Hi, we want a robotic lawn mower for owners of large, hilly gardens who don't want to bury a boundary wire. It finds its own way, mows, and drives nose first into our existing dock. The dock's two contacts are 114 mm apart and give 21 V at 5 A. It's a premium product, so it has to work well and look the part before it has to be cheap. Plan on 30,000 a year.

It should cut at least 300 mm wide and set its own cutting height anywhere from 25 to 90 mm. I want 0.4 m/s on the flat, and it has to climb a 30 degree bank of grass. The electrics are 18 V with an average draw of 60 W, and one charge must last three hours. Keep it under 16 kg so one person can lift it, and within 820 mm long, 570 wide and 290 high so it fits the shipping carton and the dock's roof. It lives outdoors and gets hosed down, so IPX5. Under the safety standard, the blades must be at rest within 2 s of someone hitting stop or lifting the machine. The nose has to take a 300 N shove, and the stop control a 150 N push.

We're a plastics moulder with a hand assembly line: screwdrivers and small presses. We have no plastic welding and no machine that lays down liquid gaskets, so don't count on either. Buy in motors, battery and sensor modules where that makes sense.

---

**What the bank and the hose ask for**

I budget 14.5 kg, or 142 N. A 30° bank pulls back with 142 × sin 30° = 71 N. With every wheel driven, the grip needed is tan 30° = 0.58. Water, clippings and knocks are daily loads. The blades need a stop path that doesn't wait for software.

**Layout: where alternatives lose**

| Choice | Alternative | Why it loses | Taken |
|---|---|---|---|
| Drive | Two driven front wheels, rear castors | The front carries about 89 of 142 N, so grip needed is 0.577 / 0.627 = 0.92, before weight shifts to the rear | Three driven wheels, the rear one steered |
| Drive | Four driven, fixed wheels | Every turn drags tyres sideways over the turf | As above |
| Cutting | One disc | For 300 mm its housing is 45 mm longer than my pair's; for the pair's 350 mm it is 95 mm longer, making the mower 836 mm | Two staggered discs |
| Height | Deck hung directly on a screw | 65 mm of stroke, but only 60 mm between deck roof and chassis floor at the 90 mm cut | Parallel links, short screw |
| Water | Sealed outer shell | Too many openings for trim, sensors and controls | Sealed tub under a draining shell |

Satellite positioning fades beside walls and trees, and a camera sees poorly in the dark. I use both: an antenna on the spine and a stereo camera in front.

**Standing on three wheels**

The track is 443 mm and the wheelbase 408 mm. With the loads above, the mass centre lies about 122 mm inside the nearest tipping line. On a 30° slope, at the worst heading, it may therefore be 122 / tan 30° = 211 mm high. Battery and motors lie below that, and the front wheel's 22 N at 35°, given below, implies a mass centre about 143 mm high.

Three wheels stand on any ground, so the front springs are there for bumps and to sense lifting. Each arm swings 3° either way on a fore-and-aft pin, so drive torque goes into the pin. Its spring has a rate of about 18 N/mm and 4.1 mm of preload, giving 75 N. At the wheel that is 75 × 67 / 153.5 = 33 N; the weight of arm and wheel brings it to about 42 N. Each front wheel carries about 45 N, so its arm stands 0.3° above its middle. Below about 16 N the arm drops and a Hall sensor reports it. The rear kingpin drops 4 mm for the same purpose.

**Drives and what they must move**

| Axis | Needed | Available |
|---|---|---|
| Travel | 71 N on the bank | Front 2 × 4.5 N m / 0.108 m = 83 N; rear 2.5 / 0.062 = 40 N |
| Steering | Whole weight on the tyre's edge: 142 × 0.7 × 0.022 = 2.2 N m | 2.7 N m |
| Deck lift | About 21 N of deck × 150/45 = 70 N at the nut | About 240 N from 0.25 N m, at a thread friction of 0.2 |
| Each disc | Depends on the grass | 0.2 N m × 293 rad/s = 59 W |

At 9 N m peak, the shaft's two flats, 8 mm apart, would press directly on a plastic wheel with roughly 100 MPa. A sintered hub with a 22 mm hexagon brings that to about 15 MPa.

The rear wheel stands directly under its kingpin, so its weight doesn't turn the steering. The two 6804 bearings are only 14 mm apart between centres. An 81 N push at the ground (5 N m / 0.062 m) loads the lower one with 81 × 182.5 / 14 = 1.06 kN. That is under half a 6804's static rating of about 2.3 kN and keeps the housing shallow, but play at the bearings grows about thirteenfold at the ground.

**Cutting without scalping**

The tips run on a 90 mm radius. The disc centres are 170 mm apart across and 75 mm along, or 186 mm, which leaves 6 mm between tip circles and a 10 mm overlap across the lane. Small blades swing on shoulder screws and fold back from a stone. At 2,800 rpm each pulls outward with 0.0025 kg × 0.072 m × 293² = 15 N.

The links keep the discs level. A yoke rests on the lift nut, so the ground can push the deck up through its ten skids, as far as the 100 mm position; set there, it can't rise further. The M8 screw's lead angle is about 3°, so it holds height unpowered.

**Pieces and how 30,000 sets are made**

| Pieces | Material | Process and what it asks |
|---|---|---|
| Tub, lid, hatch, deck, front wheels | PP-GF30 | Moulded; draft, ribs; bearing seats bored, link and deck pin holes reamed |
| Shell, skirt, visible trim, wheel covers | ASA | Moulded; weather-resistant colour |
| Bumper | PP | Moulded; tough when struck |
| Light lenses, display window | PC | Moulded |
| Swing arms and caps, links, yoke, blade discs, cable guard | PA6-GF30 | Moulded; arm bearing seats bored |
| Steering gear, lift nut | Acetal | Moulded; nut tapped |
| Fork, motor covers, heat spreader | Aluminium A380 | Die-cast; fork faces machined |
| Pinion; wheel hubs | Sintered steel; sintered stainless | Pressed, sintered |
| Kingpin, sleeve, disc hubs | Stainless 303, brass C360, aluminium 6061-T6 | Turned |
| Pins, electrodes, blade screws | Stainless 304 | Cold-headed |
| Blades; strap; contacts; kingpin washer | Stainless 420; 304; brass C260; galvanised steel | Stamped |
| Springs | Stainless 304 | Coiled |
| Front tyres; rear tyre; keypad | TPE; natural rubber; silicone | Moulded |
| Seals | Closed-cell foam | Die-cut, so no gasket machine |
| Main and display boards | FR4 | Printed circuits to our own layout |

Motors, gearboxes, battery, camera, antenna, receiver, vision computer and standard hardware are bought.

**Bumping and stopping**

The bumper has 18 mm of travel, and I allow 15 for stopping. At 0.45 m/s the mower carries ½ × 14.5 × 0.45² = 1.5 J. The bumper springs take about 0.45 J, leaving the wheels to brake with about 68 N on level ground, before any delay. Down a 30° bank it would take 68 + 71 = 139 N, a grip of 1.1, so the controller must drive slower there.

Two Hall switches watch the stop bar. Either one clears a hardware latch that cuts the blade supply and brakes each disc through resistors. The lift sensors reach that latch through the controller, so their path does depend on software. A hung program could leave the blades turning under a lifted mower, so a watchdog chip on the main board clears the latch once the controller hasn't answered it for 0.1 s. The controller answers only from the loop that reads the lift sensors. At worst it hangs just before it would act on a lift: 0.1 s and up to 1.8 s of braking make 1.9 s, which leaves 0.1 s for sensing the lift. The sensors don't clear the latch directly, because one bounce on a bank would then strand the mower until someone restarts it.

**Leads through moving joints**

The leads of front wheel and blade motors leave the tub through 16 mm holes that pass their plugs; slit grommets then seal on the cable. The rear motor's lead runs through the kingpin's 7 mm bore, and hard stops just beyond 100° each way limit its twist. Deck and arm leads have slack for full travel.

**Building and opening it**

Steering, gearmotors, fork and boards go into the open tub, followed by arms and deck. Leads are plugged in before the lid closes on its foam. Skirt, finished shell and bumper follow, then wheels and battery. Nothing is welded; the twelve heat-set inserts need a heated tip on a small press. The battery comes out from below behind six screws and a strap. Blades change with a 3 mm hex key.

**Check against the brief**

| Target | Verdict |
|---|---|
| 820 × 570 × 290 mm | Met: 741 × 513 × 259 |
| 16 kg | About 14.5 kg, as budgeted; to be weighed |
| 300 mm cut | Met: 350 mm |
| 25 to 90 mm height | Met: 20 to 100 mm; above 55 mm, the cut behind the battery bay is to be tested |
| 0.4 m/s | Met: 0.45 m/s |
| 30° bank | Thrust is enough; grip of 0.58 on wet grass to be tested. Missed where the bank rises sharply from the flat: at 20° the ground under the bumper's edge is already (236 − 108 × tan 10°) × tan 20° = 79 mm high, against 77 mm of clearance, and the mower takes the bank for an obstacle. A foot rounded to about 1 m lets it pass; a sharp 30° one needs the edge at (236 − 108 × tan 15°) × tan 30° = 120 mm. Open until you say which feet it must climb. A sharp 30° crest rises about 50 mm between the wheels, so the skirt's hem, at 42 mm, must rise too. Turning on the bank can read as a lift, see below |
| 18 V, 60 W, three hours | Met on paper with 15 Ah: 18 V × 15 Ah / 60 W = 4.5 h new, and still 3 h at two thirds of its capacity. A 10 Ah pack would be about 0.4 kg lighter and its bay 22 mm shallower, but it gives 3.0 h new, with no reserve, and misses the target as it ages. The 60 W average is still to be measured, banks included |
| Dock | Contact pitch met, 114 mm; 21 V, 5 A charging to be tested; the battery bay hangs 55 mm over the ground, to be checked against the dock's floor |
| IPX5 | To be tested; lid screws are up to 110 mm apart |
| Blades at rest in 2 s | Estimated 1.3 to 1.8 s once braking starts; to be tested, with the time to sense a lift and the watchdog's 0.1 s added |
| 300 N nose, 150 N stop control | To be tested |
| 30,000 a year | Processes suit it |
| Premium cost | Not costed |

Four points stay open. The wheel motors sit in plastic tubes, so long climbs may force the controller to cut their current; their temperature on a long 30° climb is to be worked out. The lift threshold of 16 N is close to the front wheel's load on a very steep bank, just over 22 N at 35°, so a bounce could read as a lift. At the worst heading on a 30° bank the upper front wheel keeps only 45 × cos 30° × (1 − 143 × tan 30° / 122) = 13 N, which does read as one: the arms need more droop, or stiffer springs with less preload travel, so that they hold the same load at mid-swing but less at full droop. The blade motors are sealed and shed heat mainly through their covers; whether these carry off the losses at 59 W must be calculated before release. The battery's third layer of cells brings the hatch screws to 55 mm over the ground, 22 mm below the bumper's edge. At the foot of a bank the bumper still touches first, but a stone of a height between the two passes under it and strikes the bay; only the wheel motors' current then tells the controller to back off. The bay needs a sloped guard ahead of it, which isn't in the model yet. At cuts above 55 mm the bay also presses the grass down just ahead of the blades, over the middle 120 mm of the lane; whether it stands up again in time is to be tested.

design.py (build123d, millimetres) builds the pieces and their assembly, and ends with product, the parts list, where each made piece names the folder of its shop programs. Its other words: bodies: what moves as one, the first standing still; joins: how the copies of a body hold; joints: a tree, each at 0 in the pose drawn; stops: copies that meet at the end of a range; loops: pins that close a linkage; couples: gears, screws, belts and cables; followers: pushed along until they touch; rolls: how it runs on the floor; springs: their two ends; cables: drawn only; order: each copy with the way it comes from, and how far; show: about six seconds of the product at work; along: threaded on before the wire is fixed; limbs: a latch, tab or flap that bends as part of its piece; yearly: how many are made in a year; spec: the ratings, loads, sizes and flows of such a product; drives: what moves each axis. Part 1 of 4:

FILE: design.py
"""Wire-free robotic mower: two driven front wheels on sprung arms, a driven and steered rear wheel, two blade discs on a floating deck.

x runs across (+x is the mower's left), y toward the tail, z up; the origin lies on the ground under the front axle.
"""

import functools
import math

from build123d import *


def tan(degrees):
    return math.tan(math.radians(degrees))


def polar(r, degrees, about=(0, 0)):
    return about[0] + r * math.cos(math.radians(degrees)), about[1] + r * math.sin(math.radians(degrees))


def paired(*spots):
    """Each place and its twin on the other side."""
    return [(side * x, *rest) for x, *rest in spots for side in SIDES]


def both_sides(half):
    """A whole outline from its left half."""
    return [*half, *((-x, *rest) for x, *rest in reversed(half) if x)]


def oblong(x0, x1, y0, y1):
    return [(x0, y0), (x1, y0), (x1, y1), (x0, y1)]


def hexagon(flats):
    return [polar(flats / math.sqrt(3), 60 * k) for k in range(6)]


def centred(size, at=(0, 0)):
    return oblong(at[0] - size[0] / 2, at[0] + size[0] / 2, at[1] - size[1] / 2, at[1] + size[1] / 2)


# ---------------------------------------------------------------- mouldings and screws
WALL, SHELL_WALL, TRIM_WALL, RIB = 3, 3.3, 2.5, 2.2
DRAFT, PIN_DRAFT, SHUT_OFF = 0.75, 0.6, 4  # the last where the halves of a mould shut on each other
CORNER_R, TRIM_R, ROOT_R = 1.5, 1.2, 0.8  # inside corners between walls and between thin walls, and the roots of ribs and bosses
GATE_RELIEF = 0.5  # a gate's stub stands no higher
BIG, SMALL = 4.2, 2.9  # thread-forming screws
PILOT, CLEAR, BOSS = {BIG: 3.3, SMALL: 2.3}, {BIG: 4.6, SMALL: 3.3}, {BIG: 8.4, SMALL: 6.2}
SIDES = (1, -1)
BEARING_SEAT, KING_BEARING_SEAT = 27.92, 31.92  # bored in filled plastic: press fits for a 6001 and a 6804
INSERT_HOLE, INSERT_L, INSERT_BOSS = 5.6, 6, 11.2  # for an M4 heat-set insert of 6.3 over its knurl

# ---------------------------------------------------------------- skin: character lines run from the nose round the left side to the tail
BONNET = [(-230, 113), (-200, 132), (-160, 151), (-105, 170), (-50, 188), (0, 201), (50, 211), (120, 218), (200, 220)]  # y, z of the valleys beside the spine
FENDER_CREASE = [(0, -208, 126), (60, -204, 129), (110, -193, 134), (152, -172, 139), (183, -148, 147), (194, -130, 166), (197, -109, 193),
                 (198, -73, 224), (198, -28, 240), (197, 25, 241), (177, 68, 233), (149, 104, 226), (118, 142, 220), (0, 180, 216)]
FENDER_FOOT = [(0, -222, 100), (65, -216, 100), (117, -203, 100), (162, -183, 100), (207, -157, 100), (240, -135, 108), (242, -118, 163),
               (241, -76, 205), (240, -29, 229), (238, 34, 228), (210, 86, 209), (180, 124, 191), (140, 170, 178), (0, 215, 175)]
FENDER_DISH = [(0.85, 0.4), (0.69, 0.04), (0.5, 0), (0.3, 0)]  # share of the crease's plan, share of its rise over the valley
FENDER_X = 230
CROWN = [(-200, 127), (-150, 158), (-100, 184), (-50, 204), (10, 220), (75, 230), (145, 238), (220, 244), (300, 248), (380, 247), (440, 243), (510, 234)]  # y, z
CROWN_R = 620
SPINE_EDGE = [(0, -176), (48, -170), (70, -130), (90, -60), (107, 10), (117, 85), (123, 160), (124, 240), (122, 320), (119, 377), (113, 422), (94, 456), (53, 473), (0, 478)]
SHOULDER = [(0, -186, 126), (62, -180, 128), (95, -136, 157), (112, -62, 181), (123, 9, 198), (131, 85, 210), (134, 160, 219), (135, 240, 225),
            (132, 320, 229), (129, 380, 230), (123, 427, 229), (102, 462, 229), (57, 480, 231), (0, 485, 231)]
WAIST = [(0, -192, 108), (68, -186, 108), (112, -140, 120), (138, -64, 140), (156, 8, 162), (169, 85, 180), (174, 160, 188), (174, 240, 189),
         (174, 322, 189), (165, 383, 189), (143, 432, 189), (110, 468, 189), (60, 486, 190), (0, 491, 190)]
NOSE_HEM, TAIL_HEM = 106, 166
ARCH = [(-133, NOSE_HEM), (-123, 141), (-108, 167), (-87, 190), (-65, 209), (-42, 221), (-19, 227), (5, 229), (30, 225), (56, 215), (88, 197)]  # y, z
ARCH_TAIL, ARCH_X = [(112, 174), (122, TAIL_HEM)], 205
HEM_STEP = [(345, TAIL_HEM), (355, 171)]  # y, z: the hem rises round the tail
SCOOP_HALF, SCOOP_FLOOR, SCOOP_FLARE = 55, [(-190, 144), (-72, 180)], 45
NOTCH_HALF, NOTCH_RISE = 66, 6  # the raised middle of the bumper
SHELL_MOUNTS, NOSE_MOUNT, MOUNT_DEPTHS = [(150, 72), (150, 334), (131, 425)], (100, -143), (21.5, 31.5, 32, 21.5)  # a driver reaches them past the deck
TURRET_Z, SKIRT_MOUNT = ARCH[-1][1], (150, 150)  # the seat of the first pair; the skirt has a pair of its own and shares the other two
MOUNT_SLOT, MOUNT_DATUM = (7.4, 5), (0, SHELL_MOUNTS[0][1])  # the tub's slots point at one place, from which shell and tub may grow differently

SKIRT_TOP, SKIRT_HEM, SKIRT_SEAM = 172, 42, 352
SKIRT_RISE = [(317, SKIRT_HEM), (347, 61)]  # y, z: the tail stands clear of slopes
SKIRT_PLAN = [(0, 30), (162, 70), (169, 150), (170, 230), (170, 310), (166, 360), (153, 404), (133, 440), (104, 467), (57, 482), (0, 487)]
SKIRT_STEP = [(0, 0), (215, 60), (219, 150), (219, 230), (217, 305), (205, 358), (184, 408), (153, 449), (112, 478), (59, 493), (0, 497)]
SKIRT_GUARD = [(0, -20), (246, 50), (249, 150), (249, 230), (247, 308), (236, 365), (208, 418), (168, 461), (119, 487), (61, 499), (0, 502)]
SKIRT_LEVELS = (164, 127, 97, 90)  # top and foot of the slope, foot of the step, edge of the guard
SKIRT_CORNER, SKIRT_NOTCH, SKIRT_LEDGE = [(232, 122), (250, 141)], [(218, 137), (251, 175)], 54
DECK_GAP, DECK_GAP_Y = 196, (80, 200)  # the opening between the skirt's front walls, at its foot
GRIP_HALF, GRIP_Y, GRIP_Z = 55, 462, 130  # a recess in the tail, where a hand takes the chassis
SKIRT_SPRUE = (0, GRIP_Y - 4)  # its stub stands in a pocket of the tub

BUMPER_LINE = [(0, -237), (82, -226), (149, -204), (206, -177), (250, -148), (272, -115), (200, -60), (0, -45)]
BUMPER_TOP, BUMPER_HEM, BUMPER_BEVEL, BUMPER_HALF, BUMPER_END = 104, 77, 5, 256.5, -133
BUMPER_GAP = 215.5  # between its two back walls, at the hem
BUMPER_INNER = [(38, -145), (41, -139), (61, -139), (63, -127), (96, -127, 6), (100, -180, 14), (160, -164, 90), (214, -131)]
BUMPER_GUIDE, BUMPER_TRAVEL, BUMPER_SPRING_X, BUMPER_TAB, BUMPER_MAGNET = (82, -146), 18, 26, -168, (48, -146)  # the mower stops in 15
BUMPER_SLOTS = (8.5, 10.5)  # the left one guides, the right one leaves room for shrinkage and heat
CORNER_STOP_X, CORNER_STOP_W, CORNER_STOP_Z, CORNER_STOP_BACK = 184, 14, 96, -56  # they keep a skewed bumper's ends off the tyres

LIGHT = [(78, 114, 5), (140, 115, 300), (194, 117, 22), (211, 138, 20), (206, 161), (188, 139, 45), (140, 127, 120), (80, 125, 5)]  # x, z
LIGHT_SEAT, LENS, GLUE, LENS_STEP = 1.5, 2, 0.15, (2.5, 0.8)  # the step runs along the lower edge: width, depth
LAMP_LEAD, LENS_TIP = (100, -197.5, 120), 79.6
VENT = [(96, -104, 1), (136, -88, 26), (137, 76, 6), (129, 86, 2), (114, -15, 400)]
VENT_DEPTH, VENT_SCREWS = 8, [(144, -40, 181.9), (144, 45, 202.4)]

CONTACT_X, CONTACT_Y, CONTACT_SEAT, CONTACT_FLOOR = 57, -177, (12, 36), 124
CONTACT_PATH = [(-190, 127), (-190, 146), (-178, 153.5), (-164, 151.5), (-164, 111)]  # y, z of the strip's outer face
CONTACT_W, CONTACT_T, CONTACT_BEND = 4.8, 0.8, 2.5  # its inner end is a 4.8 x 0.8 tab to IEC 61210
CONTACT_TAB = (CONTACT_X, CONTACT_PATH[-1][0] - CONTACT_T / 2, CONTACT_PATH[-1][1])
RAIN_Y, RAIN_SEAT, RAIN_FLOOR, RAIN_WELL, RAIN_PITCH = 429, (31, 18), 231, 242, 14
ELECTRODE = [(0, -16), (1.25, -16), (1.25, 0), (2.5, 0), (2.5, 1.2), (2.1, 1.8), (0, 1.8)]  # radius, z

HOOD_LINE = [(-120, 223.5), (-30, 227), (50, 230), (100, 235)]  # y, z
HOOD_PLAN, HOOD_PLAN_Z, HOOD_LEAN = [(50, -112), (82, 42, 12), (44, 82)], 222, 27
HOOD_MOUTH = [(-101, 240), (-101, 221), (-72, 187), (-72, 150)]  # y, z
BAY_HALF, BAY_FRONT, BAY_BACK, BAY_FLOOR = 56, -80, -26, 177
HOOD_SCREW, HOOD_SEAT = (46, -35), 200
BEZEL, BEZEL_FOOT, BEZEL_LEAN = [(53.5, 177.6, 2), (65, 191, 2), (50, 218.6, 3)], -76, 21
GLASS, GLASS_Z, GLASS_T, GLASS_RIM = (92, 17), 207, 1.2, (1.5, 0.8)
GLASS_SEAT, GLASS_PLAY, GLASS_TAPE = 1.45, 0.3, 0.5  # double-sided acrylic foam tape holds the glass, and lets the bezel grow and shrink
CAMERA_Y, CAMERA_BASE, CAMERA_EAR, CAMERA_FOOT = -66, 60, (48, 189), (25, -57)
BEZEL_HOLES = [(-CAMERA_BASE / 2, 13), (0, 7), (CAMERA_BASE / 2, 13)]  # x, diameter

WELL_FLOOR = 222  # under antenna, panel and stop bar
DRAIN_D, WELL_DRAINS = 8, [(62, 200), (76, 304)]  # rain that passes the trim's seams runs off over the lid
PUCK_Y, PUCK_Z, PUCK_D, PUCK_RING, PUCK_TILT = 122, 249, 146, 109, 5
PUCK_SCREW_R, ANTENNA_SCREW_R = 64, 32
PANEL_PLAN, PANEL_RISE, PANEL_BACK = [(46, 162), (90, 213, 8)], 2.5, 288
PANEL_SCREWS, DISPLAY_SCREWS, DISPLAY_Z = [(74, 220), (79, 274)], [(48, 220), (48, 274)], 236
DISPLAY_ROOM, ROOM_WALL = (110, 68), 1.8  # middle of the wall that shuts the display board in
PANEL_SEAL, WELL_SEAL = (3, 2), (6, 4)  # foam above and below the well's floor: free and squeezed
KEY_FIELD, KEY_FIELD_Y = (96, 66), 247
WINDOW = [(32, 221, 2), (40, 228, 2), (40, 243, 2), (32, 250, 2)]
KEY, KEY_R, KEY_Y, KEY_PITCH, KEY_SWITCH_H = (15, 13), 1.8, 264, 20, 2.5
KEY_FRAME, KEY_MAT = (84, 22.6), 1.2  # middle of the closed rib that stands in the keypad's grooved rim
STOP_PLAN, STOP_PAD = [(90, 320, 14), (0, 349, 215)], [(60, 290.5, 4), (60, 327, 9), (0, 346, 170)]
STOP_RISE, STOP_PAD_RISE, STOP_PAD_Z, STOP_PAD_SLOPE = 5, 10.6, 250, 39
TRIM_BEVEL = [(150, 234), (360, 245.5)]  # y, z of the foot of the bevel along both sides of panel and stop bar
STOP_HINGE, STOP_SWING, STOP_PIN_D, STOP_SADDLE = (66, 272, 238), 5.6, 5, 4.5  # two arms reach under the panel
STOP_POST, STOP_SEAT, STOP_RIB_X = (40, 311), 252, 12  # two ribs take a blow on the pad down to the well's floor
# Each arm carries a magnet on edge, outside the display's room: 9 mT at its Hall switch at rest, none at 0.6 of the stroke, reversed beyond
STOP_MAGNET, STOP_ARM_TOP, STOP_SWITCH_X = (59.3, 232, 233), 236, 51
SPRUE_POST = (0, 299)

# ---------------------------------------------------------------- front wheels
AXLE_Z, WHEEL_IN, WHEEL_W, RIM_R, TYRE_R, LUGS = 108, 200, 43, 94, 100, 15
COVER_R, COVER_DISH, SPOKES, SPOKE_PHASE, LUG_PHASE = 90.3, 12, 5, 57, 30
BARB_W, BARB_Z, BARB_PHASE, COVER_PARTING = 18, 7.9, SPOKE_PHASE + 180 / SPOKES, -8.4
SPOKE = [(17.5, 3), (50, 7.5), (65, 4.5)]  # radius, half width
SPOKE_POCKET, SPOKE_SLOT, SPOKE_SLOT_R = [(14, 4.5), (58, 17), (84, 7)], (12, 2.6), 55
LUG_ROWS, LUG_W = [(34.5, 0), (21, 8), (7.5, 16)], 11  # middle of each row and its lead in degrees
WEB_Z, HUB_L, AXLE_D, AXLE_SEAT, AXLE_FLATS = 11.5, 14.5, 12, 10, 8
AXLE_PLAY = 0.03  # the shaft is 12 f7
DRIVE_HEX, DRIVE_SPIGOT = 22, 15  # a steel hub takes the torque from the flats into the wheel

# ---------------------------------------------------------------- chassis
FRONT_Z, MID_Z, SUMP_Z, NOSE_Z, RIM_Z = 147, 172, 161, 128, 190  # undersides of the tub's floors, and its rim
STEP_Y, RAMP_Y = 41, (-123, -135)
TUB, TUB_R, TUB_WALL = [(72, -8), (104, 66), (104, 400), (62, 460)], 22, 2.6  # middle of the wall
PLATFORM = [(110, -153, 60), (194, -141, 8), (180, -86, 10), (180, 14, 10), (165, 30, 10), (165, 345, 150), (128, 440, 70), (60, 479, 120), (0, 483, 300)]
APRON_RIBS, TUB_SPRUE = (61, 83, 139, 161, 220, 279, 323, 345), (0, 132, 206)
SUMP = [(86, 334), (86, 396), (52, 446)]
LID_SCREWS = [*paired((28, -17.5), (78, -14), (113.5, 70), (113.5, 180), (113.5, 262), (113.5, 370), (84, 445)), (0, 469.5)]
LID_Z, LID_TOP, SEAL = 192.7, 210, (4.6, 4)  # the seal is wider than its groove, which holds it
LID_BLISTERS = [(oblong(-34, 56, 374, 442), 216, 14, 14), (oblong(-20, 42, 360, 421), 236, 20, 17)]  # over the drop sensor and the hub motor's lead: plan, top, draft, radius
BATTERY, BATTERY_Y, BATTERY_Z = (76, 112, 74), -46, 71  # three layers of five cells
BATTERY_BAY, HATCH_Z, HATCH_SEAL = oblong(-44, 44, -116, 27), 60.5, (3, 2)  # foam: free and squeezed
HATCH_SCREWS = paired((53, -108.5), (53, -42), (53, 19.5))
STRAP_SCREWS, STRAP = [(0, BATTERY_Y + dy) for dy in (-62, 62)], (16, 138, 1)
MAIN_BOARD, MAIN_Y, MAIN_Z, BOARD_T = (140, 164), 222, 182, 1.6
MAIN_SCREWS = [(x, MAIN_Y + dy) for x in (-64, 64) for dy in (-76, 76)] + [(0, MAIN_Y - 4)]
DISPLAY_BOARD, DISPLAY_Y = (106, 64), 247
VISION, VISION_Y, VISION_Z, VISION_SCREWS = (84, 50), 37, 186, paired((37, 17), (37, 57))
SPREADER_FIN, SPREADER_H, CHIP_H = 7, 10, 2.5
RTK, RTK_AT, RTK_Z = (46, 30), (-58, 377), 180
DISPLAY_LEAD, CAMERA_LEAD, CAMERA_PORT_Z, BATTERY_LEAD, RAIN_LEAD, BREATHER = (0, 238), (0, -35), 163, (-23, 16), (-46, 336), (60, 318)
MOTOR_LEAD, NOSE_LEAD, DISC_LEADS, LID_BREATHER, HUB_CLIP = (70, 22), (57, 4), [(88, 312), (-88, 104)], (40, 228), (33, 326, 202.5)
DISPLAY_PORT, ANTENNA_LEAD, LOOP_ROOM = (20, DISPLAY_LEAD[1]), (RTK_AT[0] - 14, RTK_AT[1] - 12), (72, 46)  # slack lets the shell lift before its plugs are drawn
BATTERY_PLUG = (-16, BATTERY_LEAD[1], 77)  # beside the pack, just inside the hatch
GROMMET_HOLE, PLUG_HOLE = 11, 16  # each lead's plug passes its hole, and a slit grommet then closes it; the motors' plugs need 14.4
MOTOR_CORD, DISPLAY_CORD, CAMERA_CORD, COAX, SENSOR_CORD = 5, 4, 3.5, 2.8, 2.5
# leads that share a grommet: diameter and place in it
BATTERY_WIRES, RAIN_WIRES, NOSE_PITCH = [(3.2, 2, -0.9), (3.2, -2, -0.9), (2, 0, 2.3)], [(1.4, 1.2, 0), (1.4, -1.2, 0)], 3.4

# ---------------------------------------------------------------- front suspension and drives
# Swing axles: each arm's pin runs fore and aft, so that the wheel's torque and traction go into the pin and not into the spring.
ARM_PIVOT, ARM_X, ARM_W, ARM_SWING, ARM_EAR = 68, 84, 66, 3, (29.2, 33.6)
TUBE_D, GEARBOX_D, GEARBOX_Z, GEARBOX_PCD = 52, 42, (6, 97), 36  # along the arm's tube
NOSE_L, CAP_SPIGOT, CAP_SCREW_R, CAP_ANGLES, CAP_PORT = 114, 44, 29.5, (55, 125, -125, -55), 9.5
PAD_H, SPRING_X, SPRING_TOP, BUFFER_X, ARM_MAGNET = 26.6, 135, 178, 168, -38
DROOP_POST, ARM_TAIL, ARM_WEB, WIDE_WASHER = (140, 34), 44, 4.4, 16
PIN_D, PIN_PLAY, PIN_GROOVE, GROOVE_W, PIN_SPAN, LUG_T, LUG_R = 8, 0.05, 7, 0.95, 78, 4.5, 9  # the deck hangs in reamed holes

# ---------------------------------------------------------------- rear wheel and steering
KING_Y, REAR_R, REAR_W, HUB_MOTOR_D, STEER_RANGE = 408, 62, 44, 104, 100
REAR_LUGS, REAR_ROWS = 12, [(14, 0), (30, 15)]
FORK_GAP, FORK_LEG, FORK_TIP, FORK_CROWN, FORK_TOP = 76, 4, 50, 147, 158.5
DROPOUT_W, DROPOUT_TOP, FACED_TOP, AXLE_STUB = 8, REAR_R + 5, REAR_R + 13, 20
KING_D, KING_SEAT_D, KING_BORE, KING_FLARE, KING_HEX, KING_TOP = 15, 19, 7, 15, 13, 211.5
KING_GROOVE, KING_DROP = (12.4, 178, 2), 4  # root, foot and width of the O-ring's groove; the kingpin drops in its sleeve when the tail is lifted
SLEEVE_D, SLEEVE_LAND_D, SLEEVE_FLATS, DROP_WASHER = 20, 24, 18, (12.2, 48, 2)
GUARD_HALF, GUARD_SCREW, GUARD_FOOT, GUARD_TOP, HUB_LEAD = 7, (20, 10), 83, FORK_CROWN - 3.4, (31.5, 137.5)  # the lead comes down at this x and crosses over the tyre at this z
GUARD_EDGE, GUARD_LEAN = FORK_GAP / 2 - 2.7, 3  # the open side of the guard, on which its mould shuts
BEARING_Z, GEAR_Z, GEAR_FACE = (165, 179), 190, 8
GEAR_SEAT, WASHER_Z = BEARING_Z[1] + 7, GEAR_Z + GEAR_FACE + KING_DROP
KING_RIBS = [(a, r, z) for angle, r, z in ((-29, 33, 189), (15, 50, 178), (48, 49, 175.5), (-70, 35, 175.5)) for a in (angle, 180 - angle)]  # the first pair are the hard stops
MODULE, GEAR_TEETH, PINION_TEETH, PINION_BORE = 1.5, 51, 17, 6.05
GEAR_LUG_R, GEAR_LUG_Z = 26.5, 185  # it meets the hard stops, and carries the magnet for straight ahead
STEER_Y = KING_Y - MODULE * (GEAR_TEETH + PINION_TEETH) / 2
WORM_SEAL = (1.5, 1)  # foam: free and squeezed
WORM_BOX, WORM_H, WORM_HOLES = oblong(-12, 34, -16, 16), 25, [(x, y) for x in (-6, 27) for y in (-9, 9)]

# ---------------------------------------------------------------- deck and lift
CUT_HEIGHT, CUT_RANGE = 60, (20, 100)
DISCS = [(85, -28), (-85, 47)]  # from the deck's pins
DECK_R, DECK_ROOF, DECK_HEM, DECK_MOUTH, DECK_PIN_Z = 98, 19, -7, 14, 33  # heights over the blades
SKIDS, SKID_PITCH, SKID_L, SKID_T, DECK_WAIST = 10, 36, 24, 3.6, (120, 124)
LINK_L, LINK_Y, LINK_Z, LINK_GAP, LINK_W, LINK_H = 150, 52, 130, 27, 68, 12
NUT_ARM, NUT_BODY, NUT_NECK, GUIDE_Y, GUIDE_D, LEAD = 45, (-17, -5), (12, 10.5), -20, 6, 1.25  # heights from the yoke's pins
LIFT_LAND, LIFT_GLAND, LIFT_RING_Z = 10, 12.7, 171.7  # the M8 thread passes the O-ring untouched, and the motor's pilot centres the land in it
YOKE_H, YOKE_HALF, YOKE_PIN, YOKE_SLOT = 10, 23.6, (5, 24), (44, 54)
MOTOR_D, MOTOR_H, MOTOR_PCD, COVER_SCREW_R, COVER_ANGLES = 57, 36, 36, 40, (0, 110, 235)
COVER_PORT_X, COVER_PORT_Z, COVER_DRAFT, COVER_SEAL = 40, 21.5, 1.5, (2, 1.35)  # foam: free and squeezed
FIN_ANGLES, FIN_R, FIN_RISE, FIN_T, LIMITER = (30, 80, 100, 120, 140, 190, 210, 230, 250, 270, 310, 330), (18, 41), 6, 3.8, (6, 10, 0.8)  # limiter: sleeve, flange, its thickness
COVER_H = MOTOR_H + 1 + TRIM_WALL - COVER_SEAL[1]  # a thermal pad leads the motor's heat into it
DISC_R, DISC_Z, DISC_SCREW_R, HUB_Z, HUB_D = 74, 2, 15, (5, 11, 17), (40, 20)
BLADE, BLADE_HOLE, BLADE_BORE, BLADE_PIVOT_R, BLADE_PLAY, BLADE_BEVEL = (35, 18, 0.6), 9, 6.3, 63.5, 0.7, 20

# ---------------------------------------------------------------- springs (wire, outside, active coils, preload) and sockets
ARM_SPRING, BUMPER_SPRING, STOP_SPRING = (2.5, 18, 5, 4.1), (1.1, 12, 9, 6), (1, 16, 8, 8)
ARM_SPRING_Z, BUMPER_SPRING_Y, BUMPER_SPRING_Z = AXLE_Z + PAD_H - (SPRING_X - ARM_SPRING[1] / 2 - ARM_X) * tan(DRAFT), -126, BUMPER_TOP + 6.4
XH, PH = (2.5, 4.9, 5.75, 9.8), (2, 6, 5, 8.6)  # JST headers, the PH one surface-mounted: pitch, length beyond the pins, depth, height with the plug
MICRO_FIT, MINI_FIT = (3, 9.9, 7.4, 8), (4.2, 12.8, 10, 10.5)  # Molex headers: pitch, depth, height, the plug's overhang
# about the main board's middle: side-entry sockets by side and y, top-entry ones by x and y
MOTOR_SOCKETS = {"left wheel": (1, -48), "right wheel": (-1, -48), "left disc": (1, 48), "right disc": (-1, 0), "rear wheel": (1, 0)}
BATTERY_SOCKET, CHARGE_SOCKET, DISPLAY_SOCKET = (-1, 34), (-1, 58), (DISPLAY_PORT[0], DISPLAY_PORT[1] - MAIN_Y)
SIX_WAY = {"lift": (50, -76), "vision": (-50, -76), "steering": (44, 76), "receiver": (-36, 76)}
THREE_WAY = {"left bumper": (15, -76), "right bumper": (-15, -76), "left arm": (35, -76), "right arm": (-35, -76), "steering zero": (4, 76), "rear drop": (20, 76)}
TWO_WAY = {"left light": (25, -76), "right light": (-25, -76), "rain": (-16, 76)}
LCD, LCD_Y = (76, 30, 3.6), 235


def link_angle(height):
    return math.degrees(math.asin((height + DECK_PIN_Z - LINK_Z) / LINK_L))


def nut_height(height):
    """Of the yoke's pins, which run in the upper link's slots."""
    return LINK_Z + LINK_GAP + NUT_ARM * tan(link_angle(height))


LIFT_Y = LINK_Y + NUT_ARM
GUIDE, WORM_SEATS = (0, LIFT_Y + GUIDE_Y), [(STEER_Y, SUMP_Z + WALL), (LIFT_Y, MID_Z + WALL)]
DECK_Y = LINK_Y + LINK_L * math.cos(math.radians(link_angle(CUT_HEIGHT)))
NUT_TOP, NUT_LOW = nut_height(CUT_RANGE[1]) + NUT_BODY[1], nut_height(CUT_RANGE[0]) + NUT_BODY[0]

# Hall sensors: the screw's place, the height of its seat, and the way from the screw to the chip
SENSOR_REACH = 11
BUMPER_SENSOR, ARM_SENSOR = ((BUMPER_MAGNET[0] + SENSOR_REACH, BUMPER_MAGNET[1] - 1), 119), ((170, ARM_MAGNET), 110)
STEER_SENSOR, DROP_SENSOR = ((SENSOR_REACH, KING_Y + GEAR_LUG_R), 170), ((DROP_WASHER[1] / 2 + SENSOR_REACH + 9, KING_Y), WASHER_Z)


# ================================================================ features
def twins(*solids):
    return [s for solid in solids for s in (solid, solid.mirror(Plane.YZ))]


def outline(corners, r=0, grow=0):
    """A polygon (x, y[, radius]) with rounded corners, offset outward by grow."""
    if sum(a[0] * b[1] - a[1] * b[0] for a, b in zip(corners, [*corners[1:], corners[0]])) < 0:
        corners = corners[::-1]
    points, turns = [Vector(c[0], c[1]) for c in corners], []
    for k, corner in enumerate(corners):
        u, v = (points[k] - points[k - 1]).normalized(), (points[(k + 1) % len(points)] - points[k]).normalized()
        tip = points[k] + Vector(u.Y + v.Y, -u.X - v.X) / (1 + u.dot(v)) * grow
        radius, half = corner[2] if len(corner) > 2 else r, math.acos(u.dot(v)) / 2
        radius = radius and max(radius + math.copysign(1, u.cross(v).Z) * grow, 0.3)
        reach = radius * math.tan(half)
        turns.append((tip - u * reach, tip + (v - u).normalized() * radius * (1 / math.cos(half) - 1), tip + v * reach))
    edges = []
    for turn, following in zip(turns, [*turns[1:], turns[0]]):
        if (turn[2] - turn[0]).length > 1e-6:
            edges.append(Edge.make_three_point_arc(*turn))
        if (following[0] - turn[2]).length > 1e-6:
            edges.append(Edge.make_line(turn[2], following[0]))
    return Wire(edges)


def prism(corners, z0, z1, r=0, grow=0, draft=0, on=Plane.XY):
    """An outline extruded from z0, where its size holds, to z1; draft narrows it on the way."""
    if not draft:
        return Solid.extrude(on.offset(z0) * Face(outline(corners, r, grow)), on.z_dir * (z1 - z0))
    ends = [(z0, grow), (z1, grow - abs(z1 - z0) * tan(draft))]
    return Solid.make_loft([on.offset(z) * outline(corners, r, g) for z, g in ends], ruled=True)


def rod(d, z0, z1, at=(0, 0), draft=0, on=Plane.XY):
    """A cylinder from z0, where its size holds, to z1; draft narrows it on the way."""
    foot = Plane(on.from_local_coords((at[0], at[1], z0)), x_dir=on.x_dir, z_dir=on.z_dir * math.copysign(1, z1 - z0))
    if not draft:
        return Solid.make_cylinder(d / 2, abs(z1 - z0), foot)
    return Solid.make_cone(d / 2, d / 2 - abs(z1 - z0) * tan(draft), abs(z1 - z0), foot)


def turned(profile):
    """A profile (radius, z) revolved about z."""
    return Solid.revolve(Face(Wire.make_polygon([(r, 0, z) for r, z in profile])), 360, Axis.Z)


def rib(a, b, root, tip, t=RIB):
    across = Vector(a[1] - b[1], b[0] - a[0]).normalized() * t / 2
    corners = [Vector(*a) - across, Vector(*b) - across, Vector(*b) + across, Vector(*a) + across]
    return prism([(c.X, c.Y) for c in corners], root, tip, draft=PIN_DRAFT)


def boss(screw, at, tip, root, on=Plane.XY):
    return rod(BOSS[screw], tip, root, at, -PIN_DRAFT, on)


def pilot(screw, at, mouth, floor, on=Plane.XY):
    return rod(PILOT[screw], mouth, floor, at, PIN_DRAFT, on)


def two_flats(d, flats, z0, z1, draft=0):
    return rod(d, z0, z1, draft=draft) & prism(centred((flats, 2 * d)), z0, z1, draft=draft)


def rounded(solid, r, where):
    """With a radius on the edges that where picks."""
    return solid.fillet(r, [edge for edge in solid.edges() if where(edge)])


def level_with(*heights):
    """Picks the edges that lie flat at one of these heights."""
    return lambda edge: any(all(abs((edge @ t).Z - z) < 0.01 for t in (0, 0.5, 1)) for z in heights)


def hollow(room, r=TRIM_R):
    """The room inside a shell that is open below, with all its other edges rounded."""
    mouth = level_with(room.bounding_box().min.Z)
    return rounded(room, r, lambda edge: not mouth(edge))


def rooted(feature, z, r=ROOT_R):
    """A wall, rib or boss with the fillet at its root, where it leaves a floor whose face lies at z."""
    box = feature.bounding_box()
    floor = prism(centred((box.size.X + 20, box.size.Y + 20), tuple(box.center())), z, z + math.copysign(WALL, z - box.center().Z))
    rim = floor.edges()
    return rounded(feature + floor, r, lambda edge: level_with(z)(edge) and all((edge @ 0.5 - other @ 0.5).length > 0.01 for other in rim)) - floor


def cut(*tools):
    add(tools, mode=Mode.SUBTRACT)


def keep(tool):
    add(tool, mode=Mode.INTERSECT)


def through(table, at):
    """The smooth curve through a table of pairs, read at one place."""
    k = max(0, min(len(table) - 2, sum(row[0] <= at for row in table) - 1))
    near = [(table[max(i - 1, 0)], table[min(i + 1, len(table) - 1)]) for i in (k, k + 1)]
    first, second = [(b[1] - a[1]) / (b[0] - a[0]) for a, b in near]
    (a, p), (b, q) = table[k], table[k + 1]
    s = (at - a) / (b - a)
    return (1 + 2 * s) * (1 - s) ** 2 * p + s * s * (3 - 2 * s) * q + s * (1 - s) * (b - a) * ((1 - s) * first - s * second)


def level(line, z):
    return [(p[0], p[1], z) for p in line]


def dropped(line, z, draft=2):
    """A character line carried to the height z along a wall that leans by draft."""
    line, plan = [Vector(p) for p in line], [Vector(tuple(p)[:2]) for p in line]
    legs = [(b - a).normalized() for a, b in zip(plan, plan[1:])]
    ways = [Vector(1, 0), *((a + b).normalized() for a, b in zip(legs, legs[1:])), Vector(-1, 0)]
    return [Vector(p.X, p.Y, z) + Vector(w.Y, -w.X) * (p.Z - z) * tan(draft) for p, w in zip(line, ways)]


def hull(lines, inset, creases=None):
    """A symmetric body lofted through character lines from its flat base to its flat top, creased along the first ones, and moved inward by inset."""
    lines, last = [[Vector(p) for p in line] for line in lines], len(lines) - 1
    creases, steps, rails = creases or last, [0], []
    for a, b in zip(lines[2], lines[2][1:]):
        steps.append(steps[-1] + (b - a).length)

    def spline(line):
        return Edge.make_spline(line, [(line[1].X / steps[1], 0, 0), (-line[-2].X / (steps[-1] - steps[-2]), 0, 0)], parameters=steps, scale=False)

    for k, line in enumerate(lines):
        rail, moved = spline(line), []
        for i, point in enumerate(line):
            normals = [rail.tangent_at(point).cross(lines[j + 1][i] - lines[j][i]).normalized() for j in (k - 1, k) if 0 <= j < last]
            out = (normals[0] + normals[-1]) / (1 + normals[0].dot(normals[-1]))
            moved.append(point - (Vector(0, 0, 1) if k == last > creases else Vector(out.X, out.Y, 1) if k in (0, last) else out) * inset)
        rails.append(spline(moved))
    faces = [Face.make_surface_from_curves(a, b) for a, b in zip(rails[:creases], rails[1:])]
    if creases < last:
        faces += Shell.make_loft([Wire(rail) for rail in rails[creases:]]).faces()
    return Solid(Shell([*twins(*faces), *(Face(Wire(twins(rail))) for rail in (rails[0], rails[-1]))]))


def vault(line, inset):
    """All that lies under a roof of the crown's radius swept along a line (y, z), moved inward by inset."""
    half, points, sections = 190, [Vector(0, y, z) for y, z in line], []
    path, sag = Edge.make_spline(points), CROWN_R - math.sqrt(CROWN_R**2 - half**2)
    for point in points:
        way = path.tangent_at(point)
        top = point + Vector(0, way.Z, -way.Y) * inset
        right, left = top + Vector(-half, 0, -sag), top + Vector(half, 0, -sag)
        walls = Wire.make_polygon([left, (half, top.Y, 60), (-half, top.Y, 60), right], close=False)
        sections.append(Wire([Edge.make_three_point_arc(right, top, left), *walls.edges()]))
    return Solid.make_loft(sections)


# ================================================================ top shell
@functools.cache
def bonnet(inset):
    """Nose and both fenders."""
    dish = [[(x * s, y * s, through(BONNET, y * s) + rise * (z - through(BONNET, y))) for x, y, z in FENDER_CREASE] for s, rise in FENDER_DISH]
    middle = [(x / 8, y / 8, through(BONNET, 0) + y / 8 * tan(13)) for x, y, z in FENDER_CREASE]
    return hull([dropped(FENDER_FOOT, 85), FENDER_FOOT, FENDER_CREASE, *dish, middle], inset, creases=2)


@functools.cache
def crown(inset):
    return vault(CROWN, inset)


def spine(inset):
    """The spine and the cabin behind it, with the scoop in front of the camera."""
    edge = [Vector(x, y, through(CROWN, y) - x * x / 2 / CROWN_R) for x, y in SPINE_EDGE]
    beyond = [p + (p - Vector(q)) * 0.9 for p, q in zip(edge, SHOULDER)]
    body = hull([dropped(WAIST, 80), WAIST, SHOULDER, beyond, dropped(beyond, 290, 0)], inset) & crown(inset)
    (y0, z0), (y1, z1) = SCOOP_FLOOR
    rims = []
    for rise in (-16, 40):
        half, back = SCOOP_HALF + rise * tan(SCOOP_FLARE) + inset * 1.4, y1 + rise * tan(3) + inset
        rims.append(Wire.make_polygon([(-half, y0 - 10, z0 + rise), (half, y0 - 10, z0 + rise), (half, back, z1 + rise), (-half, back, z1 + rise)]))
    return body - Solid.make_loft(rims, ruled=True)


def stadium(size, at, z0, z1, grow=0, draft=DRAFT):
    return prism(centred(size, at), z0, z1, min(size) / 2 - 0.2, grow, draft)


def wells(inset):
    """Flat-floored seats for the trim."""
    gap = 0.4 + inset
    bay = prism(oblong(-BAY_HALF, BAY_HALF, BAY_FRONT, BAY_BACK), BAY_FLOOR - inset, 240, 2, inset, -DRAFT)
    seat = prism(oblong(HOOD_SCREW[0] - 9, 80, HOOD_SCREW[1] - 9, 0), HOOD_SEAT - inset, 160, 5, -inset, -DRAFT)
    well = rod(PUCK_D + 2 * gap, WELL_FLOOR - inset, 262, (0, PUCK_Y), -PIN_DRAFT)
    well += prism(both_sides([*PANEL_PLAN, *((x, y + 0.8, r) for x, y, r in STOP_PLAN)]), WELL_FLOOR - inset, 262, 0, gap, -PIN_DRAFT)
    return [bay.cut(*twins(seat)),
            well if inset else rounded(well, gap, level_with(WELL_FLOOR)),  # a wider radius would lift the trim
            stadium(RAIN_SEAT, (0, RAIN_Y), RAIN_FLOOR - inset, 262, gap - 0.2, -PIN_DRAFT),
            *twins(stadium(CONTACT_SEAT, (CONTACT_X, CONTACT_Y), CONTACT_FLOOR - inset, 170, gap - 0.3, -PIN_DRAFT))]


def shell_body(inset):
    sides = prism(oblong(-FENDER_X, FENDER_X, -300, 300), NOSE_HEM, 260, grow=-inset, draft=1)
    below = prism(oblong(-FENDER_X, FENDER_X, -300, 300), NOSE_HEM, 60, grow=-inset, draft=-1)
    with BuildPart() as body:
        add(bonnet(inset))
        keep(sides + below)
        if inset == SHELL_WALL:
            fillet(body.edges().filter_by_position(Axis.Z, TAIL_HEM, 260).sort_by(SortBy.LENGTH)[-6:], CORNER_R)  # the fenders' creases
        add(spine(inset))
        cut(*wells(inset))
        if inset == SHELL_WALL:
            fillet(body.edges(Select.NEW).filter_by(lambda edge: abs(edge.center().Y - BAY_FRONT) > 14), CORNER_R)
            fillet(body.edges().filter_by_position(Axis.Z, WAIST[-1][2] - 5, WAIST[-1][2]).sort_by(SortBy.LENGTH)[-2:], CORNER_R)  # the waist
    return body.part


def under_shell(rise=0):
    """All that lies under the shell's hem."""
    hem = prism([(-270, 50), (-270, NOSE_HEM), (-60, NOSE_HEM), (ARCH[-1][0] - 30, ARCH[-1][1]), ARCH[-1], *ARCH_TAIL, *HEM_STEP, (530, HEM_STEP[1][1]), (530, 50)], -300, 300, on=Plane.YZ)
    curve = Edge.make_spline([(ARCH_X, y, z) for y, z in [(ARCH[0][0] - 1, NOSE_HEM - 12), *ARCH[1:-1], (ARCH[-1][0], ARCH[-1][1] - 1)]])
    arch = Solid.extrude(Face(Wire([curve, *Wire.make_polygon([curve @ 1, (ARCH_X, ARCH[-1][0], 60), curve @ 0], close=False).edges()])), (80, 0, 0))
    notch = prism(both_sides([(NOTCH_HALF + 20, NOSE_HEM - NOTCH_RISE), (NOTCH_HALF, NOSE_HEM + NOTCH_RISE)]), 203, 240, on=Plane.XZ)
    return Pos(0, 0, rise) * hem.fuse(notch, *twins(arch))


def light_prism(grow):
    return prism(LIGHT, 112, 240, grow=grow, on=Plane.XZ)


def light_recess():
    return (light_prism(0.2) - bonnet(LIGHT_SEAT)) + light_prism(-2.4)


def puck_screws(r):
    return [polar(r, a, (0, PUCK_Y)) for a in (30, 150, 270)]


def stop_saddles():
    """Each arm of the stop bar lies between two."""
    return paired(*((STOP_HINGE[0] + dx, STOP_HINGE[1]) for dx in (-STOP_SADDLE, STOP_SADDLE)))


def make_top_shell():
    floor = WELL_FLOOR - SHELL_WALL
    mounts = paired((*SHELL_MOUNTS[0], TURRET_Z), *((*at, SKIRT_TOP + WALL) for at in SHELL_MOUNTS[1:]), (*NOSE_MOUNT, NOSE_Z + WALL))
    posts = [boss(BIG, (x, y), z, z + 45) for x, y, z in mounts]
    posts += twins(*(rib((x, y), (x + 32, y), z + 45, z + 8, 2.6) for x, y, z in mounts[:6:2]))
    posts += twins(*(boss(SMALL, (x, y), z, z + 22) - bonnet(VENT_DEPTH - 0.05) for x, y, z in VENT_SCREWS))
    saddle = prism(centred((STOP_PIN_D + 0.3, 20), (STOP_HINGE[1], STOP_HINGE[2] + 9.9 - STOP_PIN_D / 2)), -80, 80, STOP_PIN_D / 2, on=Plane.YZ)
    with BuildPart() as shell:
        add(shell_body(0) - under_shell())
        cut(shell_body(SHELL_WALL).cut(*posts))
        add([*(boss(SMALL, at, DISPLAY_Z, WELL_FLOOR - 1) for at in paired(*DISPLAY_SCREWS)),
             *(rod(21, WELL_FLOOR + 3, WELL_FLOOR - 1, at, -DRAFT) - rod(16.6, WELL_FLOOR, WELL_FLOOR + 3, at, -DRAFT) for at in paired(STOP_POST)),
             *(prism(centred((3, 11), at), STOP_HINGE[2] + 2, WELL_FLOOR - 1, draft=-PIN_DRAFT) - saddle for at in stop_saddles()),
             rod(6.2, WELL_FLOOR - 1, through(CROWN, SPRUE_POST[1]) + 0.6, SPRUE_POST, DRAFT)])
        cut(*twins(light_recess(), prism(VENT, 160, 225, draft=-DRAFT)))
        small = [(at, floor) for at in [*puck_screws(PUCK_SCREW_R), *puck_screws(ANTENNA_SCREW_R), *paired(*PANEL_SCREWS)]]
        small += [(at, BAY_FLOOR - SHELL_WALL) for at in paired(CAMERA_FOOT)] + [(at, HOOD_SEAT - SHELL_WALL) for at in paired(HOOD_SCREW)]
        small += [(at, CONTACT_FLOOR - SHELL_WALL) for at in paired((CONTACT_X, CONTACT_Y))] + [((0, RAIN_Y), RAIN_FLOOR - SHELL_WALL)]
        small += [(at, RAIN_FLOOR - SHELL_WALL) for at in paired((RAIN_PITCH / 2, RAIN_Y))]
        cut(*(rod(CLEAR[SMALL], z - 1, z + SHELL_WALL + 1, at) for at, z in small),
            *(pilot(BIG, (x, y), z, z + MOUNT_DEPTHS[k // 2]) for k, (x, y, z) in enumerate(mounts)),
            *(pilot(SMALL, (x, y), z, z + 10.2) for x, y, z in paired(*VENT_SCREWS)),
            *(pilot(SMALL, at, DISPLAY_Z, WELL_FLOOR) for at in paired(*DISPLAY_SCREWS)),
            *(stadium((9.2, 11.6), (x, y - 1), floor - 1, WELL_FLOOR + 1) for x, y in paired(STOP_POST)),
            *(rod(CONTACT_W + 1, CONTACT_FLOOR - SHELL_WALL - 1, CONTACT_FLOOR + 1, at) for at in paired(CONTACT_TAB)),
            rod(10, floor - 1, WELL_FLOOR + 1, (0, PUCK_Y)), prism(centred(LOOP_ROOM, (0, DISPLAY_Y)), floor - 1, WELL_FLOOR + 1, 6),
            *(rod(DRAIN_D, floor - 1, WELL_FLOOR + 1, at) for at in paired(*WELL_DRAINS)), rod(12, BAY_FLOOR - SHELL_WALL - 1, BAY_FLOOR + 1, CAMERA_LEAD))
    return shell.part


# ================================================================ skirt and bumper
def skirt_body(inset):
    top, slope, step, guard = SKIRT_LEVELS
    riser = dropped(level(SKIRT_STEP, slope), step)
    lines = [dropped(level(SKIRT_GUARD, guard), 30, 1), level(SKIRT_GUARD, guard), riser, level(SKIRT_STEP, slope),
             dropped(level(SKIRT_PLAN, SKIRT_TOP), top, 3), level(SKIRT_PLAN, SKIRT_TOP)]
    body = hull(lines, inset) - grip(inset)
    if inset == WALL:
        return rounded(body, CORNER_R, lambda edge: level_with(SKIRT_TOP - WALL)(edge) or any(z - WALL < edge.center().Z < z for z in (guard, slope)) and edge.length > 200)
    return body if inset else rounded(body, CORNER_R, level_with(step))


def grip(grow):
    return rounded(prism(oblong(-GRIP_HALF, GRIP_HALF, GRIP_Y, 520), GRIP_Z - grow, 190, 12, grow, -1), CORNER_R + grow / 2, level_with(GRIP_Z - grow))


def before_skirt(inset):
    """What the wheel wells take off the skirt's front."""
    (x0, y0), (x1, y1) = SKIRT_CORNER
    front = prism(both_sides([(280, -60), (2 * x1 - x0, 2 * y1 - y0), (x0, y0)]), SKIRT_HEM - 20, 190, grow=inset - 0.35, draft=-1)
    (x0, y0), (x1, y1) = SKIRT_NOTCH
    notch = prism([(x0 + 4, 100), (290, 100), (2 * x1 - x0, 2 * y1 - y0), (x0 + 4, y0 + 4)], SKIRT_LEDGE - inset, 110, grow=inset, draft=-1)
    return front.fuse(*twins(rounded(notch, CORNER_R + inset / 2, level_with(SKIRT_LEDGE - inset))))


def deck_gap():
    return prism(oblong(-DECK_GAP, DECK_GAP, *DECK_GAP_Y), 20, 190, draft=SHUT_OFF)


def under_skirt(rise=0):
    return Pos(0, 0, rise) * prism([(0, 0), (0, SKIRT_HEM), *SKIRT_RISE, (530, SKIRT_RISE[1][1]), (530, 0)], -300, 300, on=Plane.YZ)


def make_skirt():
    mounts = [SKIRT_MOUNT, *SHELL_MOUNTS[1:]]
    tabs = [prism(oblong(x - 9, x + 40, y - 11, y + 11), 150, 190, 6) for x, y in mounts]
    opening = prism(both_sides([(159, 60), (159, 355, 120), (122, 440, 70), (60, 474, 120), (0, 478, 300)]), 160, 180).cut(*twins(*tabs), grip(8))
    room = skirt_body(WALL) - (before_skirt(WALL) - deck_gap())
    front_corner = lambda edge: edge.length > 35 and abs(edge.center().X) > DECK_GAP and edge.center().Y < SKIRT_NOTCH[1][1] and 80 < edge.center().Z < 120
    with BuildPart() as skirt:
        add(skirt_body(0))
        cut(before_skirt(0), under_skirt())
        cut(rounded(room, TRIM_R, front_corner))
        add([boss(BIG, at, SKIRT_TOP - 16, SKIRT_TOP - 1) for at in paired(SKIRT_MOUNT)])
        cut(opening, *(rod(MOUNT_SLOT[0], 160, 180, at) for at in paired(*SHELL_MOUNTS[1:])), *(pilot(BIG, at, SKIRT_TOP, SKIRT_TOP - 14) for at in paired(SKIRT_MOUNT)))
        cut(*twins(prism(oblong(SKIRT_STEP[5][0] + 6, 260, SKIRT_SEAM - 0.6, SKIRT_SEAM + 0.6), 50, SKIRT_LEVELS[2]) - skirt_body(0.7)))
    return skirt.part


def bumper_body(inset):
    edge = level(BUMPER_LINE, BUMPER_TOP - BUMPER_BEVEL)
    bar = hull([dropped(edge, BUMPER_HEM - 10, 2.5), edge, dropped(edge, BUMPER_TOP, 42)], inset)
    ends = prism(both_sides([(BUMPER_HALF, -260), (BUMPER_HALF, BUMPER_END - 8), (BUMPER_HALF - 8, BUMPER_END), (200, BUMPER_END), (190, -60)]),
                 BUMPER_HEM - 20, 120, grow=0.5 - inset, draft=1.5)
    pad_edge = dropped(edge, BUMPER_TOP - 1, 50)
    pad = hull([dropped(pad_edge, BUMPER_TOP - 8, 1), pad_edge, dropped(pad_edge, BUMPER_TOP + NOTCH_RISE, 42)], inset)
    middle = prism(oblong(-NOTCH_HALF - 9, NOTCH_HALF + 9, -280, -196), BUMPER_TOP - 5, BUMPER_TOP + 12, grow=-inset * 1.3, draft=45)
    return (bar & ends) + (pad & middle)


def bumper_gap(inset):
    return prism(oblong(-BUMPER_GAP, BUMPER_GAP, BUMPER_END - 8, BUMPER_LINE[-1][1] + 5), BUMPER_HEM, BUMPER_TOP - inset, draft=SHUT_OFF)

def make_bumper():
    under, middle, back = BUMPER_TOP - WALL, BUMPER_INNER[0][1], BUMPER_INNER[3][1]
    trough, slot_y = BUMPER_SPRING[1] / 2 + 1.5, BUMPER_GUIDE[1] - BUMPER_TRAVEL / 2 + 0.2
    with BuildPart() as bumper:
        add(bumper_body(0))
        cut(prism(centred((600, 600)), 0, BUMPER_HEM), bumper_body(WALL))
        cut(prism(both_sides([*BUMPER_INNER, (214, 0)]), 60, 120), *twins(bumper_gap(WALL) & prism(oblong(200, 260, -160, -100), 60, 120)))
        add(twins(*(rib((x, y - 4), (x, through(BUMPER_LINE[:5], x)), under + NOTCH_RISE + 1, under - 12, 2.4) & bumper_body(1)
                    for x, y in ((22, middle), (BUMPER_GUIDE[0] - 16, back), (BUMPER_GUIDE[0] + 11.5, back))),
                  rib((BUMPER_SPRING_X - trough - 0.6, BUMPER_TAB - 1.5), (BUMPER_SPRING_X + trough + 0.6, BUMPER_TAB - 1.5), under + 1, BUMPER_TOP + 13, WALL),
                  *(rib((BUMPER_SPRING_X + dx, BUMPER_TAB - 2), (BUMPER_SPRING_X + dx, middle - 5), under + 1, BUMPER_TOP + 9) for dx in (-trough, trough)),
                  boss(SMALL, BUMPER_MAGNET, BUMPER_TOP - 9.5, under + 1)))
        cut(*(prism(centred((width, BUMPER_SLOTS[0] + BUMPER_TRAVEL), (side * BUMPER_GUIDE[0], slot_y)), under - 1, BUMPER_TOP + 1, 4) for side, width in zip(SIDES, BUMPER_SLOTS)),
            *twins(pilot(SMALL, BUMPER_MAGNET, BUMPER_TOP, BUMPER_TOP - 8)))
    return bumper.part


# ================================================================ trim
@functools.cache
def make_left_lens():
    with BuildPart() as lens:
        add(bonnet(LIGHT_SEAT - LENS - GLUE) & light_prism(0))
        cut(bonnet(LIGHT_SEAT - GLUE))
        cut(light_prism(1) - Pos(LENS_STEP[0], 0, LENS_STEP[0]) * light_prism(0.5) - bonnet(LIGHT_SEAT - LENS - GLUE + LENS_STEP[1]))
        cut(prism(oblong(0, LENS_TIP, 100, 140), 200, 240, on=Plane.XZ))  # a flat for the gate
    return lens.part


@functools.cache
def make_left_led_strip():
    with BuildPart() as strip:
        add(bonnet(LIGHT_SEAT) & prism([(84, 117.5), (140, 118.5), (190, 122), (190, 127), (140, 123), (84, 121.5)], 112, 240, on=Plane.XZ))
        cut(bonnet(LIGHT_SEAT + 1.5))
    return strip.part


@functools.cache
def make_left_insert():
    ears = [prism(oblong(x - 10, x + 4.5, y - 4.5, y + 4.5), 160, 225, 4) for x, y, z in VENT_SCREWS]
    blunt = [(VENT[0][0], VENT[0][1], 2), *VENT[1:]]
    with BuildPart() as insert:
        add(bonnet(SHELL_WALL + 0.1) & prism(blunt, 155, 225, grow=3.6, draft=PIN_DRAFT))
        add([bonnet(VENT_DEPTH) & ear for ear in ears])
        cut(bonnet(VENT_DEPTH + TRIM_WALL))
        cut(prism(VENT, 155, 225, grow=-0.2, draft=-PIN_DRAFT) - bonnet(VENT_DEPTH - 0.2))
        add([boss(SMALL, (x, y), z, z + 8) & bonnet(VENT_DEPTH + 1) for x, y, z in VENT_SCREWS])
        cut(*(rod(CLEAR[SMALL], z - 1, z + 12, (x, y), PIN_DRAFT) for x, y, z in VENT_SCREWS))
    return insert.part


def mirrored(piece):
    with BuildPart() as other:
        add(piece)
        mirror(about=Plane.YZ, mode=Mode.REPLACE)
    return other.part


def make_right_lens():
    return mirrored(make_left_lens())


def make_right_led_strip():
    return mirrored(make_left_led_strip())


def make_right_insert():
    return mirrored(make_left_insert())


def contact_arch(grow, half, foot):
    """The fin's profile up to the strip's outer face, about the holder's middle."""
    corners = [(y - CONTACT_Y, z - CONTACT_FLOOR, CONTACT_BEND + CONTACT_T) for y, z in CONTACT_PATH[1:-1]]
    return prism([(corners[0][0], foot), *corners, (corners[-1][0], foot)], -half, half, grow=grow, on=Plane.YZ)


def make_contact():
    (y0, z0), *_, (_, z1) = [(y - CONTACT_Y, z - CONTACT_FLOOR) for y, z in CONTACT_PATH]
    with BuildPart() as contact:
        add(contact_arch(0, CONTACT_W / 2, z1))
        cut(contact_arch(-CONTACT_T, CONTACT_W, z1 - 5), prism(oblong(-5, 5, y0 - 1, 0), z1 - 1, z0))
    return contact.part


def under_slope(rise):
    """All that lies under the bonnet's slope at a contact, about the holder's middle."""
    ends = [(y, through(BONNET, CONTACT_Y) - CONTACT_FLOOR + y * tan(25.5) + rise) for y in (-26, 26)]
    return prism([(-26, -20), *ends, (26, -20)], -12, 12, on=Plane.YZ)


def holder_room(wall):
    return stadium(CONTACT_SEAT, (0, 0), -1, 40, -wall, PIN_DRAFT) & under_slope(1.4 - wall)


def make_contact_holder():
    with BuildPart() as holder:
        add(stadium(CONTACT_SEAT, (0, 0), 0, 40, draft=PIN_DRAFT) & under_slope(1.4))
        add((contact_arch(-0.4, 4, 0) & prism(centred((CONTACT_W + 1.6, 60)), 0, 40, draft=PIN_DRAFT)))
        cut(holder_room(2) - prism(centred((CONTACT_SEAT[0] + 2, 5.4)), 0, 30, draft=-PIN_DRAFT))
        cut(prism(centred((10, 2), (0, CONTACT_SEAT[1] / 2 - GATE_RELIEF + 1)), 0, 40, draft=-PIN_DRAFT))  # a flat for the gate
        cut(pilot(SMALL, (0, 0), 0, 20), make_contact())
    return holder.part


def make_rain_cup():
    top = through(CROWN, RAIN_Y) + 0.5 - RAIN_FLOOR
    slope, well = Plane((0, 0, top), z_dir=(0, tan(4.5), 1), x_dir=(1, 0, 0)), RAIN_WELL - RAIN_FLOOR
    with BuildPart() as cup:
        add(stadium(RAIN_SEAT, (0, 0), 0, 20, draft=PIN_DRAFT))
        cut(stadium(RAIN_SEAT, (0, 0), well, 20, -3, -22) - prism(oblong(-1.6, 1.6, -15, -2), well, 20, draft=8))  # one shallow dish: a film of water joins both pins
        split(bisect_by=slope, keep=Keep.BOTTOM)
        cut(stadium(RAIN_SEAT, (0, 0), 0, well - 2, -2, 1).cut(boss(SMALL, (0, 0), 0, well), *(rod(5.4, 2, well, at, -1) for at in paired((RAIN_PITCH / 2, 0)))))
        cut(prism(centred((2, 10), (RAIN_SEAT[0] / 2 - GATE_RELIEF + 1, 0)), 0, 20, draft=-PIN_DRAFT))  # a flat for the gate
        cut(pilot(SMALL, (0, 0), 0, well - 2), *(rod(2.35, well, 0, at, -PIN_DRAFT) for at in paired((RAIN_PITCH / 2, 0))))
    return cup.part


def make_rain_electrode():
    with BuildPart() as pin:
        add(turned(ELECTRODE))
    return pin.part


def hood_body(inset):
    foot = 170
    sides = prism(both_sides(HOOD_PLAN), foot, 240, grow=(HOOD_PLAN_Z - foot) * tan(HOOD_LEAN) - inset / math.cos(math.radians(HOOD_LEAN)), draft=HOOD_LEAN)
    return sides & vault(HOOD_LINE, inset)


def hood_mouth():
    return prism([*HOOD_MOUTH, (-170, 150), (-170, 240)], -130, 130, on=Plane.YZ)


def make_camera_hood():
    with BuildPart() as hood:
        add(hood_body(0))
        cut(hollow(hood_body(TRIM_WALL)), crown(-0.3), hood_mouth(), rod(PUCK_D + 0.6, 200, 260, (0, PUCK_Y)))
        add([boss(SMALL, at, HOOD_SEAT, 230) & vault(HOOD_LINE, 1) for at in paired(HOOD_SCREW)])
        cut(*(pilot(SMALL, at, HOOD_SEAT, HOOD_SEAT + 21) for at in paired(HOOD_SCREW)))
    return hood.part


def behind_bezel(depth):
    """All that lies more than depth behind the bezel's leaning face."""
    face = [(BEZEL_FOOT + depth - (z - BAY_FLOOR) * tan(BEZEL_LEAN), z) for z in (140, 260)]
    return prism([*face, (0, 260), (0, 140)], -120, 120, on=Plane.YZ)


def glass_prism(grow):
    return prism(centred(GLASS, (0, GLASS_Z)), 60, 110, 5, grow, on=Plane.XZ)


def make_camera_bezel():
    with BuildPart() as bezel:
        add([prism(both_sides(BEZEL), 60, 110, on=Plane.XZ) & behind_bezel(0), glass_prism(GLASS_RIM[0]) & behind_bezel(-GLASS_RIM[1])])
        cut(behind_bezel(2.8), glass_prism(GLASS_PLAY) - behind_bezel(GLASS_SEAT))
        add([boss(SMALL, at, -CAMERA_Y, 100, Plane.XZ) & behind_bezel(2) for at in paired(CAMERA_EAR)])
        cut(*(pilot(SMALL, at, -CAMERA_Y, 11 - CAMERA_Y, Plane.XZ) for at in paired(CAMERA_EAR)),
            *(rod(d, 70, 100, (x, GLASS_Z), on=Plane.XZ) for x, d in BEZEL_HOLES))
    return bezel.part


def make_glass_tape():
    """About the middle of the glass's seat."""
    with BuildPart() as tape:
        with BuildSketch():
            RectangleRounded(GLASS[0], GLASS[1] + 1, 5)
            for x, d in BEZEL_HOLES:
                with Locations((x, 0)):
                    Circle((d + 1) / 2, mode=Mode.SUBTRACT)
        extrude(amount=GLASS_TAPE)
    return tape.part


def make_camera_glass():
    back = GLASS_SEAT - GLASS_TAPE / math.cos(math.radians(BEZEL_LEAN))
    with BuildPart() as glass:
        add(glass_prism(0) & behind_bezel(back - GLASS_T))
        cut(behind_bezel(back))
    return glass.part


def puck_body(inset):
    """About the middle of its seat; the top leans forward with the spine."""
    ring, rim = PUCK_RING / 2, PUCK_D / 2
    dome = Edge.make_tangent_arc((0, 0, 2 - inset), (1, 0, 0), (ring, 0, -inset))
    groove = [(ring + 0.3, -0.9), (ring + 1.2, -0.9), (ring + 1.5, -0.1)]
    shoulder = [*([(rim + 8, -7.5)] if inset else [*groove, (rim - 2.5, -4.5), (rim + 8, -14)]), (rim + 8, -50), (0, -50)]
    rest = Wire.make_polygon([dome @ 1, *((r, 0, z - inset) for r, z in shoulder), dome @ 0], close=False)
    top = Solid.revolve(Face(Wire([dome, *rest.edges()])), 360, Axis.Z)
    with BuildPart() as body:
        add(rod(PUCK_D - 2 * inset, -inset, 50, draft=PIN_DRAFT))
        keep(Pos(0, 0, PUCK_Z - WELL_FLOOR) * Rot(PUCK_TILT, 0, 90) * top)
        if inset:
            fillet(body.edges(Select.NEW), TRIM_R + TRIM_WALL - inset)
    return body.part


def make_antenna_cap():
    spots = [(x, y - PUCK_Y) for x, y in puck_screws(PUCK_SCREW_R)]
    ties = [rib(at, (at[0] * 1.15, at[1] * 1.15), 35, 2) for at in spots]
    with BuildPart() as cap:
        add(puck_body(0))
        cut(puck_body(TRIM_WALL).cut(*(boss(SMALL, at, 0, 40) for at in spots), *ties))
        cut(*(pilot(SMALL, at, 0, 21 + at[1] * tan(PUCK_TILT)) for at in spots))
    return cap.part
